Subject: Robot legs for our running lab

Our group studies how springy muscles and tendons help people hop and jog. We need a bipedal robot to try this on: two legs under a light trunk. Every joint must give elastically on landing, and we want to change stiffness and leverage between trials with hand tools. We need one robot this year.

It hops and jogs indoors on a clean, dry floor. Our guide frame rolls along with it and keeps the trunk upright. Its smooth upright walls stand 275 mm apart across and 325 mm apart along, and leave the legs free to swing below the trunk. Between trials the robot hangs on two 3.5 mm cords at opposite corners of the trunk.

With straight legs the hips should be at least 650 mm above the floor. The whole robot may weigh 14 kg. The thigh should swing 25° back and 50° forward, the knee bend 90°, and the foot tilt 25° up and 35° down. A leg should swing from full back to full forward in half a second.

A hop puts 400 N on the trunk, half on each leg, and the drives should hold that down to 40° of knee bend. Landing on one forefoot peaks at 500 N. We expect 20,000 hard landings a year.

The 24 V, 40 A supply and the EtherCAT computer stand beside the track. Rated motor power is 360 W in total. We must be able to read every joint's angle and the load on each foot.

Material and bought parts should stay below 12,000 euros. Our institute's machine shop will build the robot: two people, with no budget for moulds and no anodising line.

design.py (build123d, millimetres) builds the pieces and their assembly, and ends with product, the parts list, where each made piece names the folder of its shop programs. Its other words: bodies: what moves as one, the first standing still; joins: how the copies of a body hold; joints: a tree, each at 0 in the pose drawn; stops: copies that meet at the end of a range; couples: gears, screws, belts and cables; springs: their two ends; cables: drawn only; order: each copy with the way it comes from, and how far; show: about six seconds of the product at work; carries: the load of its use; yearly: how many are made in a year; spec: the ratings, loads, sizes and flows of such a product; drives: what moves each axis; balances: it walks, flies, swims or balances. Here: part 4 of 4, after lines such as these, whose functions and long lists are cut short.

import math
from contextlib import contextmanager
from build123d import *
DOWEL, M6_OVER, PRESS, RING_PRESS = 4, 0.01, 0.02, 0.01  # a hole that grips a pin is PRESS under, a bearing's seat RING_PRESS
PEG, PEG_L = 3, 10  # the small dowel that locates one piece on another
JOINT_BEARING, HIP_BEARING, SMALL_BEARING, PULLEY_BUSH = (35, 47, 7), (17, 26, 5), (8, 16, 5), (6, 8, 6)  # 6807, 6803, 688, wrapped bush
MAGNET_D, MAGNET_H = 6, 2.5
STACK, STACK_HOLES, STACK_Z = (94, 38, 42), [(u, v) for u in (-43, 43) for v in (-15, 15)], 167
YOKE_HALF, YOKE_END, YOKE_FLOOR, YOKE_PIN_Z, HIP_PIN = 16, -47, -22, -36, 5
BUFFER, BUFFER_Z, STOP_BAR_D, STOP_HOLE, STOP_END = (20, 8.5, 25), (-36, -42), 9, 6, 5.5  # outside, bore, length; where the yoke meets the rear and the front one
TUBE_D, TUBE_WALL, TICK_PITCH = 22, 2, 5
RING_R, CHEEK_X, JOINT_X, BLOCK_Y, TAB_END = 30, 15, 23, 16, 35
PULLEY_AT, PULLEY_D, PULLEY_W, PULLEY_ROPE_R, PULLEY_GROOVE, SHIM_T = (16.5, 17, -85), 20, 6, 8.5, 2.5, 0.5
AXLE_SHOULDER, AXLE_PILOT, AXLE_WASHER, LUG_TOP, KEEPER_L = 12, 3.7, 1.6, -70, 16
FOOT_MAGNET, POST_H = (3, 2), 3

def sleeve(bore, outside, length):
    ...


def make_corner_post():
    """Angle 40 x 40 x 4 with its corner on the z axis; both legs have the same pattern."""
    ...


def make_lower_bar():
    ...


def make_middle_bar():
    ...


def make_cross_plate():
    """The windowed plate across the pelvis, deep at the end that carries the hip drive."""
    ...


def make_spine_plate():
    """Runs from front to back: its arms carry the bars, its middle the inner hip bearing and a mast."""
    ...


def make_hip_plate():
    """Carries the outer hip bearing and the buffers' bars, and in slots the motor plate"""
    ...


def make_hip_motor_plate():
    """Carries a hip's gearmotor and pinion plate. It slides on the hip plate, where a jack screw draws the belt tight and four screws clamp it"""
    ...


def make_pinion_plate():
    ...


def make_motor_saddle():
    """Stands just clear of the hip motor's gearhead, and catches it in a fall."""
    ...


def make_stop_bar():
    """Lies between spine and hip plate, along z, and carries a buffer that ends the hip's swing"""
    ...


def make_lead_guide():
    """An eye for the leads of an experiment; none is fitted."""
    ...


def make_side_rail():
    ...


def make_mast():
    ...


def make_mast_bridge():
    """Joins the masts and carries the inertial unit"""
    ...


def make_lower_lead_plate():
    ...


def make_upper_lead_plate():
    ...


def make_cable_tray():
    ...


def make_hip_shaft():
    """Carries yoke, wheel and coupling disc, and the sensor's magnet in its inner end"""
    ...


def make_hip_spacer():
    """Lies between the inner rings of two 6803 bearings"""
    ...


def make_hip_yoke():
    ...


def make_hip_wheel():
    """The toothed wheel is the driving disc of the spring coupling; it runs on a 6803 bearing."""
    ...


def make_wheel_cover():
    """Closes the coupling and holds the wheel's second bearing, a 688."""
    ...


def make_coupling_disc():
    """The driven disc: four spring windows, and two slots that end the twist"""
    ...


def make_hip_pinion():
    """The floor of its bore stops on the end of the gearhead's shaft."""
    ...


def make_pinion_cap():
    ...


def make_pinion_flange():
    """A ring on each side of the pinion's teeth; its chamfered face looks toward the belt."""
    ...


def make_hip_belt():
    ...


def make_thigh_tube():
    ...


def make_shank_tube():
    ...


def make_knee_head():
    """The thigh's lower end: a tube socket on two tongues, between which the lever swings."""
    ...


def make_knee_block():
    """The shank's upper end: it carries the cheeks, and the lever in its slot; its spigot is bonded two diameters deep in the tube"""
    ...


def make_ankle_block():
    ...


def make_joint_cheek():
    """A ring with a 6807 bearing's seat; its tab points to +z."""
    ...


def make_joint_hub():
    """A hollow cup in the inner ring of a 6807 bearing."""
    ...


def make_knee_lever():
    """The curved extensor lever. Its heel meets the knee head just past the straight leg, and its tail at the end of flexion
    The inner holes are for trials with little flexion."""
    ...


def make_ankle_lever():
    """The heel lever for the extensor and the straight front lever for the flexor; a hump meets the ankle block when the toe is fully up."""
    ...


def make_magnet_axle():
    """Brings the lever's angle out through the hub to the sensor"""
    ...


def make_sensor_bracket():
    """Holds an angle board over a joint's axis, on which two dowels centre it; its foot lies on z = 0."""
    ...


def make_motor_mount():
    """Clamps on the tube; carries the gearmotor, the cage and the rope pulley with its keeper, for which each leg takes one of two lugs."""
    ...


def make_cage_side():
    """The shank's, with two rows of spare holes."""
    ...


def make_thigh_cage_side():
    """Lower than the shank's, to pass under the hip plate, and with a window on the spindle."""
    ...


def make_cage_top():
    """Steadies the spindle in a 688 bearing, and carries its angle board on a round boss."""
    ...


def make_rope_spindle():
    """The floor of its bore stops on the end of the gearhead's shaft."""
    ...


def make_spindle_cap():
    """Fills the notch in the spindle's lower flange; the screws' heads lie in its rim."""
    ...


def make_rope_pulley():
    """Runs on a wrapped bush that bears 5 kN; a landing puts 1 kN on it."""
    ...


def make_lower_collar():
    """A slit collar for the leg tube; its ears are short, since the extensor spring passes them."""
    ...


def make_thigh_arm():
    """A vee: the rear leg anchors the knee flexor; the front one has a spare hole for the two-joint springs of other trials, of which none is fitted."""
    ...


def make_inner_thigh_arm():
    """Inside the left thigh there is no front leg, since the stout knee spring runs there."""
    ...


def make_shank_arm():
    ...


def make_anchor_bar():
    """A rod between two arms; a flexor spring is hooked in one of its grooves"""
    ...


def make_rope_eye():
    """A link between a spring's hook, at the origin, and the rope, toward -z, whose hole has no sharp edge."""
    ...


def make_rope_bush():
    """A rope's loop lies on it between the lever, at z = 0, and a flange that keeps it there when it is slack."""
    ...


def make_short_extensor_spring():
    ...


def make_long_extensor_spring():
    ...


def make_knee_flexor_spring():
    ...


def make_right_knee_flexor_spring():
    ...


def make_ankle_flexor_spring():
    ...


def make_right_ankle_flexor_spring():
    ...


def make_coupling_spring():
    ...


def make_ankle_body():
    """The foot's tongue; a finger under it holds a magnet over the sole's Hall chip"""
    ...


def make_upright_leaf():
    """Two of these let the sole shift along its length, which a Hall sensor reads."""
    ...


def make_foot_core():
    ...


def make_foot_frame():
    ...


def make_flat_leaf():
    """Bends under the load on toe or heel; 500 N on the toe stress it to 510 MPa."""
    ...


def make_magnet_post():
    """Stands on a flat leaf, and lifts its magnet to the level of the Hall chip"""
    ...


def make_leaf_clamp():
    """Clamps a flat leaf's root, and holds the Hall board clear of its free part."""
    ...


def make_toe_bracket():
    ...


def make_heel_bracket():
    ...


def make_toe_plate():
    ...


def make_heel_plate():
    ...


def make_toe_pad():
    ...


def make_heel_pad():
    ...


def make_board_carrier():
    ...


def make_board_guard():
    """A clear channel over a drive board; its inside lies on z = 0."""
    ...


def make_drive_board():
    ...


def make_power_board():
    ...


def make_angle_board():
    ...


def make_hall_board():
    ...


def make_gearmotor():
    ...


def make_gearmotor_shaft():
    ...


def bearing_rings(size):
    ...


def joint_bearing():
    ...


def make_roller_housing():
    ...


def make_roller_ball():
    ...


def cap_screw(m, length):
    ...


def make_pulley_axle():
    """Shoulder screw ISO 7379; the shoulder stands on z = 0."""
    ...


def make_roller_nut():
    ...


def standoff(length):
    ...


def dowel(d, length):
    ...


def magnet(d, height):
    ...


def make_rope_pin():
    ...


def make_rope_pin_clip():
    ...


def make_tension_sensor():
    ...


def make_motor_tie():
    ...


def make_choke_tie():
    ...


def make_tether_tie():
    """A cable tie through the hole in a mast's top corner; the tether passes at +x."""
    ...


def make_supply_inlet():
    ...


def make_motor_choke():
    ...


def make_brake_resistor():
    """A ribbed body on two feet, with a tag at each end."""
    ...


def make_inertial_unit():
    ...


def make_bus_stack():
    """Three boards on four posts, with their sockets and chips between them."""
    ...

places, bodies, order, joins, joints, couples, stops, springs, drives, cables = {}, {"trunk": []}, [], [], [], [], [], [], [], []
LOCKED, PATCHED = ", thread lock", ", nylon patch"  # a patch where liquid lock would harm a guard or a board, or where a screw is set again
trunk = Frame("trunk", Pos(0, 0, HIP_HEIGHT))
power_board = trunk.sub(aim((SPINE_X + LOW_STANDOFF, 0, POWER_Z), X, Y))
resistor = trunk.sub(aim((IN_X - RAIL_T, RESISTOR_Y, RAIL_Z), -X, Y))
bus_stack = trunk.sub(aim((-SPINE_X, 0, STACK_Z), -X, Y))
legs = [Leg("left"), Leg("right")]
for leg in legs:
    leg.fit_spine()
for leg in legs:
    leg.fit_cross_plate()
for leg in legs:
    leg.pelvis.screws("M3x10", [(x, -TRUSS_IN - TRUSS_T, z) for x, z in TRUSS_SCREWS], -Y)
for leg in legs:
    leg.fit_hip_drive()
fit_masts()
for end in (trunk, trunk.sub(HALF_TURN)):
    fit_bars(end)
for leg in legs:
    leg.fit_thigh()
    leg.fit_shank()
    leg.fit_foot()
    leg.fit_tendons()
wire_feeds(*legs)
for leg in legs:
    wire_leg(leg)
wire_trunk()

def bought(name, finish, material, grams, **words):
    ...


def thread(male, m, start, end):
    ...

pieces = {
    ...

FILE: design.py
    **{f"Spacer M3x{n}": bought(f"aluminium round spacer M3 x {n}, plain, outside 6", "aluminium", "aluminium", round(0.055 * n, 1)) for n in (4, 6, 8, 25)},
    "Pulley shim": bought("shim ring DIN 988, 6 x 12 x 0.5", "steel", "steel", 0.33),
    "Pulley bush": bought("wrapped composite bush 6 x 8 x 6", "steel", "mild steel strip with sintered bronze and PTFE lining", 0.99),
    "Pulley axle" + LOCKED: bought("shoulder screw 6 x 12, M5, ISO 7379, 12.9", "blackened steel", "alloy steel 12.9", 6.3, threads=[thread(True, 5, (0, 0, -2.4), (0, 0, -9.5))]),
    "Hip buffer": bought("polyurethane elastomer spring ISO 10069, 20 x 8.5 x 25, 90 Shore A", "black rubber", "rubber", 7.7),
    "Washer M6": {"bought": "ISO7089 M6"},
    "Washer M4": {"bought": "ISO7089 M4"},
    "Sensor magnet": {"bought": "MAGNET 6x2.5"},
    "Shear magnet": {"bought": "MAGNET 3x2"},
    "Leaf magnet": {"bought": "MAGNET 3x2"},
    "Rope pin": bought("clevis pin 3 x 12 with a groove", "steel", "steel", 0.9),
    "Rope pin clip": {"bought": "DIN6799 2.3"},
    "Tension sensor": bought("miniature in-line load cell 1 kN, 350 ohm bridge", "aluminium", "aluminium", 10),
    "Thigh motor tie": bought("cable tie 3.6 x 200, nylon, 180 N", "#c8c8c8 plastic", "PA6", 0.9, flexible=True),
    "Choke tie": bought("cable tie 3.6 x 200, nylon, 180 N", "#c8c8c8 plastic", "PA6", 0.9, flexible=True),
    "Shank motor tie": bought("cable tie 3.6 x 200, black nylon, 180 N", "black plastic", "PA6", 0.9, flexible=True),
    "Tether tie": bought("cable tie 2.5 x 100, black nylon, 80 N", "black plastic", "PA6", 0.25, flexible=True),
    "Supply inlet": bought("XT60 power socket with its plug, 24 V DC, 30 A", "#d8b21e plastic", "PA6", 6),
    "Motor choke": bought("toroidal suppression choke, two windings, 2 x 47 uH, 7 A", "copper", "copper", 14),
    "Brake resistor": bought("wirewound resistor in an aluminium case, 2.2 ohm, 50 W", "#c9a23a paint", "aluminium", 30),
    "Inertial unit": bought("six-axis inertial sensor module, 5 V, SPI", "black paint", "aluminium", 18),
    "Bus stack": bought("EtherCAT coupler, three boards, 24 V 4 W, with six RS-485 ports and an SPI port", "#15261c plastic", "FR4", 110, threads=[thread(False, 3, (*p, 0), (*p, 5)) for p in STACK_HOLES]),
}


def copies(piece, shape):
    return [place * shape for place in places[piece]]


def posture(left, right):
    """Joint values for (hip forward, knee flexed, toe up) of each leg, counted from the straight leg."""
    return {f"{leg.side} {joint}": round(angle - posed, 1) for leg, angles in zip(legs, (left, right))
            for joint, angle, posed in zip(("hip", "knee", "ankle"), angles, (leg.hip_angle, leg.knee_angle, leg.knee_angle - leg.hip_angle))}


if __name__ == "__main__":
    assembly = Compound(children=[
        *copies("Spine plate", make_spine_plate()),  # Spine plate
        *copies("Bearing 6803 outer ring", bearing_rings(HIP_BEARING)[1]),  # Bearing 6803 outer ring
        *copies("Bearing 6803 inner ring", bearing_rings(HIP_BEARING)[0]),  # Bearing 6803 inner ring
        *copies("Dowel 3x10", dowel(PEG, PEG_L)),  # Dowel 3x10
        *copies("Sensor bracket", make_sensor_bracket()),  # Sensor bracket
        *copies("Screw M3x10, thread lock", cap_screw(3, 10)),  # Screw M3x10, thread lock
        *copies("Angle board", make_angle_board()),  # Angle board
        *copies("Screw M2x5, thread lock", cap_screw(2, 5)),  # Screw M2x5, thread lock
        *copies("Hip shaft", make_hip_shaft()),  # Hip shaft
        *copies("Sensor magnet", magnet(MAGNET_D, MAGNET_H)),  # Sensor magnet
        *copies("Hip yoke", make_hip_yoke()),  # Hip yoke
        *copies("Hip pin", dowel(HIP_PIN, 2 * BLOCK_Y)),  # Hip pin
        *copies("Stop bar", make_stop_bar()),  # Stop bar
        *copies("Hip buffer", sleeve(BUFFER[1], BUFFER[0], BUFFER[2])),  # Hip buffer
        *copies("Hip plate", make_hip_plate()),  # Hip plate
        *copies("Hip motor plate", make_hip_motor_plate()),  # Hip motor plate
        *copies("Screw M3x6, thread lock", cap_screw(3, 6)),  # Screw M3x6, thread lock
        *copies("Gearmotor", make_gearmotor()),  # Gearmotor
        *copies("Gearmotor shaft", make_gearmotor_shaft()),  # Gearmotor shaft
        *copies("Cross plate", make_cross_plate()),  # Cross plate
        *copies("Motor saddle", make_motor_saddle()),  # Motor saddle
        *copies("Lead guide", make_lead_guide()),  # Lead guide
        *copies("Hip spacer", make_hip_spacer()),  # Hip spacer
        *copies("Hip wheel", make_hip_wheel()),  # Hip wheel
        *copies("Dowel 4x10", dowel(DOWEL, 10)),  # Dowel 4x10
        *copies("Coupling disc", make_coupling_disc()),  # Coupling disc
        *copies("Coupling spring", make_coupling_spring()),  # Coupling spring
        *copies("Wheel cover", make_wheel_cover()),  # Wheel cover
        *copies("Bearing 688 outer ring", bearing_rings(SMALL_BEARING)[1]),  # Bearing 688 outer ring
        *copies("Bearing 688 inner ring", bearing_rings(SMALL_BEARING)[0]),  # Bearing 688 inner ring
        *copies("Screw M3x8, thread lock", cap_screw(3, 8)),  # Screw M3x8, thread lock
        *copies("Screw M3x8, nylon patch", cap_screw(3, 8)),  # Screw M3x8, nylon patch
        *copies("Washer M4", sleeve(4.3, 9, 0.8)),  # Washer M4
        *copies("Screw M4x8, thread lock", cap_screw(4, 8)),  # Screw M4x8, thread lock
        *copies("Screw M4x8, nylon patch", cap_screw(4, 8)),  # Screw M4x8, nylon patch
        *copies("Hip pinion", make_hip_pinion()),  # Hip pinion
        *copies("Pinion flange", make_pinion_flange()),  # Pinion flange
        *copies("Hip belt", make_hip_belt()),  # Hip belt
        *copies("Pinion cap", make_pinion_cap()),  # Pinion cap
        *copies("Screw M3x16, nylon patch", cap_screw(3, 16)),  # Screw M3x16, nylon patch
        *copies("Spacer M3x6", sleeve(3.2, 6, 6)),  # Spacer M3x6
        *copies("Spacer M3x25", sleeve(3.2, 6, 25)),  # Spacer M3x25
        *copies("Pinion plate", make_pinion_plate()),  # Pinion plate
        *copies("Screw M3x40, nylon patch", cap_screw(3, 40)),  # Screw M3x40, nylon patch
        *copies("Screw M3x12, nylon patch", cap_screw(3, 12)),  # Screw M3x12, nylon patch
        *copies("Mast bridge", make_mast_bridge()),  # Mast bridge
        *copies("Inertial unit", make_inertial_unit()),  # Inertial unit
        *copies("Mast", make_mast()),  # Mast
        *copies("Tether tie", make_tether_tie()),  # Tether tie
        *copies("Bus stack", make_bus_stack()),  # Bus stack
        *copies("Standoff M3x8", standoff(8)),  # Standoff M3x8
        *copies("Power board", make_power_board()),  # Power board
        *copies("Supply inlet", make_supply_inlet()),  # Supply inlet
        *copies("Screw M3x6, nylon patch", cap_screw(3, 6)),  # Screw M3x6, nylon patch
        *copies("Lower bar", make_lower_bar()),  # Lower bar
        *copies("Screw M3x14, thread lock", cap_screw(3, 14)),  # Screw M3x14, thread lock
        *copies("Screw M3x14 12.9, thread lock", cap_screw(3, 14)),  # Screw M3x14 12.9, thread lock
        *copies("Middle bar", make_middle_bar()),  # Middle bar
        *copies("Lower lead plate", make_lower_lead_plate()),  # Lower lead plate
        *copies("Upper lead plate", make_upper_lead_plate()),  # Upper lead plate
        *copies("Cable tray", make_cable_tray()),  # Cable tray
        *copies("Corner post", make_corner_post()),  # Corner post
        *copies("Roller washer", sleeve(6.4, 18, 1.6)),  # Roller washer
        *copies("Ball roller", make_roller_housing()),  # Ball roller
        *copies("Roller ball", make_roller_ball()),  # Roller ball
        *copies("Roller nut, thread lock", make_roller_nut()),  # Roller nut, thread lock
        *copies("Side rail", make_side_rail()),  # Side rail
        *copies("Spacer M3x4", sleeve(3.2, 6, 4)),  # Spacer M3x4
        *copies("Board carrier", make_board_carrier()),  # Board carrier
        *copies("Screw M3x12, thread lock", cap_screw(3, 12)),  # Screw M3x12, thread lock
        *copies("Drive board", make_drive_board()),  # Drive board
        *copies("Brake resistor", make_brake_resistor()),  # Brake resistor
        *copies("Screw M3x5, thread lock", cap_screw(3, 5)),  # Screw M3x5, thread lock
        *copies("Thigh tube", make_thigh_tube()),  # Thigh tube
        *copies("Motor mount", make_motor_mount()),  # Motor mount
        *copies("Screw M4x25, thread lock", cap_screw(4, 25)),  # Screw M4x25, thread lock
        *copies("Lower collar", make_lower_collar()),  # Lower collar
        *copies("Screw M3x25, thread lock", cap_screw(3, 25)),  # Screw M3x25, thread lock
        *copies("Rope spindle", make_rope_spindle()),  # Rope spindle
        *copies("Spindle cap", make_spindle_cap()),  # Spindle cap
        *copies("Cage top", make_cage_top()),  # Cage top
        *copies("Dowel 3x16", dowel(PEG, KEEPER_L)),  # Dowel 3x16
        *copies("Pulley shim", sleeve(6.05, 12, SHIM_T)),  # Pulley shim
        *copies("Rope pulley", make_rope_pulley()),  # Rope pulley
        *copies("Pulley bush", sleeve(*PULLEY_BUSH)),  # Pulley bush
        *copies("Washer M6", sleeve(6.4, 12, AXLE_WASHER)),  # Washer M6
        *copies("Pulley axle, thread lock", make_pulley_axle()),  # Pulley axle, thread lock
        *copies("Thigh cage side", make_thigh_cage_side()),  # Thigh cage side
        *copies("Cage side", make_cage_side()),  # Cage side
        *copies("Thigh arm", make_thigh_arm()),  # Thigh arm
        *copies("Inner thigh arm", make_inner_thigh_arm()),  # Inner thigh arm
        *copies("Anchor bar", make_anchor_bar()),  # Anchor bar
        *copies("Thigh motor tie", make_motor_tie()),  # Thigh motor tie
        *copies("Motor choke", make_motor_choke()),  # Motor choke
        *copies("Choke tie", make_choke_tie()),  # Choke tie
        *copies("Standoff M3x18", standoff(18)),  # Standoff M3x18
        *copies("Board guard", make_board_guard()),  # Board guard
        *copies("Knee head", make_knee_head()),  # Knee head
        *copies("Dowel 4x30", dowel(DOWEL, 30)),  # Dowel 4x30
        *copies("Shank tube", make_shank_tube()),  # Shank tube
        *copies("Shank arm", make_shank_arm()),  # Shank arm
        *copies("Shank motor tie", make_motor_tie()),  # Shank motor tie
        *copies("Spacer M3x8", sleeve(3.2, 6, 8)),  # Spacer M3x8
        *copies("Screw M3x16, thread lock", cap_screw(3, 16)),  # Screw M3x16, thread lock
        *copies("Ankle block", make_ankle_block()),  # Ankle block
        *copies("Dowel 4x45", dowel(DOWEL, 45)),  # Dowel 4x45
        *copies("Knee block", make_knee_block()),  # Knee block
        *copies("Dowel 4x22", dowel(DOWEL, TUBE_D)),  # Dowel 4x22
        *copies("Knee lever", make_knee_lever()),  # Knee lever
        *copies("Joint cheek", make_joint_cheek()),  # Joint cheek
        *copies("Bearing 6807 outer ring", joint_bearing()[1]),  # Bearing 6807 outer ring
        *copies("Bearing 6807 inner ring", joint_bearing()[0]),  # Bearing 6807 inner ring
        *copies("Bearing 6807 seals", joint_bearing()[2]),  # Bearing 6807 seals
        *copies("Joint hub", make_joint_hub()),  # Joint hub
        *copies("Magnet axle", make_magnet_axle()),  # Magnet axle
        *copies("Foot core", make_foot_core()),  # Foot core
        *copies("Hall board", make_hall_board()),  # Hall board
        *copies("Upright leaf", make_upright_leaf()),  # Upright leaf
        *copies("Ankle body", make_ankle_body()),  # Ankle body
        *copies("Shear magnet", magnet(*FOOT_MAGNET)),  # Shear magnet
        *copies("Foot frame", make_foot_frame()),  # Foot frame
        *copies("Dowel 4x40", dowel(DOWEL, 40)),  # Dowel 4x40
        *copies("Toe bracket", make_toe_bracket()),  # Toe bracket
        *copies("Toe plate", make_toe_plate()),  # Toe plate
        *copies("Toe pad", make_toe_pad()),  # Toe pad
        *copies("Flat leaf", make_flat_leaf()),  # Flat leaf
        *copies("Magnet post", make_magnet_post()),  # Magnet post
        *copies("Leaf magnet", magnet(*FOOT_MAGNET)),  # Leaf magnet
        *copies("Leaf clamp", make_leaf_clamp()),  # Leaf clamp
        *copies("Heel bracket", make_heel_bracket()),  # Heel bracket
        *copies("Heel plate", make_heel_plate()),  # Heel plate
        *copies("Heel pad", make_heel_pad()),  # Heel pad
        *copies("Ankle lever", make_ankle_lever()),  # Ankle lever
        *copies("Dowel 4x28", dowel(DOWEL, 28)),  # Dowel 4x28
        *copies("Rope pin", make_rope_pin()),  # Rope pin
        *copies("Rope bush", make_rope_bush()),  # Rope bush
        *copies("Rope pin clip", make_rope_pin_clip()),  # Rope pin clip
        *copies("Tension sensor", make_tension_sensor()),  # Tension sensor
        *copies("Rope eye", make_rope_eye()),  # Rope eye
        *copies("Short extensor spring", make_short_extensor_spring()),  # Short extensor spring
        *copies("Long extensor spring", make_long_extensor_spring()),  # Long extensor spring
        *copies("Knee flexor spring", make_knee_flexor_spring()),  # Knee flexor spring
        *copies("Right knee flexor spring", make_right_knee_flexor_spring()),  # Right knee flexor spring
        *copies("Ankle flexor spring", make_ankle_flexor_spring()),  # Ankle flexor spring
        *copies("Right ankle flexor spring", make_right_ankle_flexor_spring()),  # Right ankle flexor spring
    ])

product = {
    "name": "Musculoskeletal biped robot",
    "yearly": 1,
    "pieces": pieces,
    "bodies": bodies,
    "joins": joins,
    "joints": joints,
    "stops": stops,
    "couples": couples,
    "springs": springs,
    "drives": drives,
    # Rails: an external 24 V, 40 A supply reaches the power board through the grey tether (4 mm2). Behind a 30 A fuse, a soft-start switch and the stop relay (30 A) in series give the motor rail,
    # 24 V, 21 A lasting and 38 A for a push-off; the latching stop button at the supply opens both through the tether's stop pair, and on release the rail charges with 2.3 A.
    # From 27 V a chopper switches the brake resistor on the left side rail across it (12 A, 330 W), which takes the 250 W of a landing.
    # The logic rail (24 V, fuse 2 A) stays on: it feeds the bus stack, and each drive board through its bus cable; a drive board makes its own 3.3 V, 1 A.
    # Each of the six motors (3.4 A, 6.3 A peak) has the bridge of its drive board (55 A), fed through its own 7 A fuse by a red and a black lead of 1 mm2 with plugs of 10 A or more.
    # Its encoder, its joint's and its spindle's angle board, the tension sensor and the foot's three Hall boards have a lead each to that drive board.
    # The beige tether carries EtherCAT to the bus stack, which reads the inertial unit and has one grey-blue RS-485 cable to each drive board
    # Supply, motor, bus, stop and brake resistor each have a kind of plug of their own on their board. There are no brakes and no fans.
    "cables": cables,
    "order": order,
    "show": [{"move": posture(*pair), "seconds": 0.8} for pair in (
        ((-15, 20, -25), (22, 34, 12)), ((55, 68, 10), (0, 24, 15)), ((27, 32, 5), (-15, 20, -25)), ((0, 24, 15), (55, 68, 10)),
        ((-15, 20, -25), (27, 32, 5)), ((20, 44, 15), (20, 44, 15)), ((40, 80, 20), (40, 80, 20)), ((10.5, 35.8, 25.3), (27, 32, 5)))],
    "balances": True,
    "carries": [{"on": ["Spine plate-1", "Spine plate-2"], "newtons": 400}],  # the landing of a hop
    "spec": {"grams": 11500, "volts": 24, "watts": 360, "loads": [{"on": f"Toe pad-{k}", "newtons": 500, "way": [0, 0, 1]} for k in (1, 2)]},
}
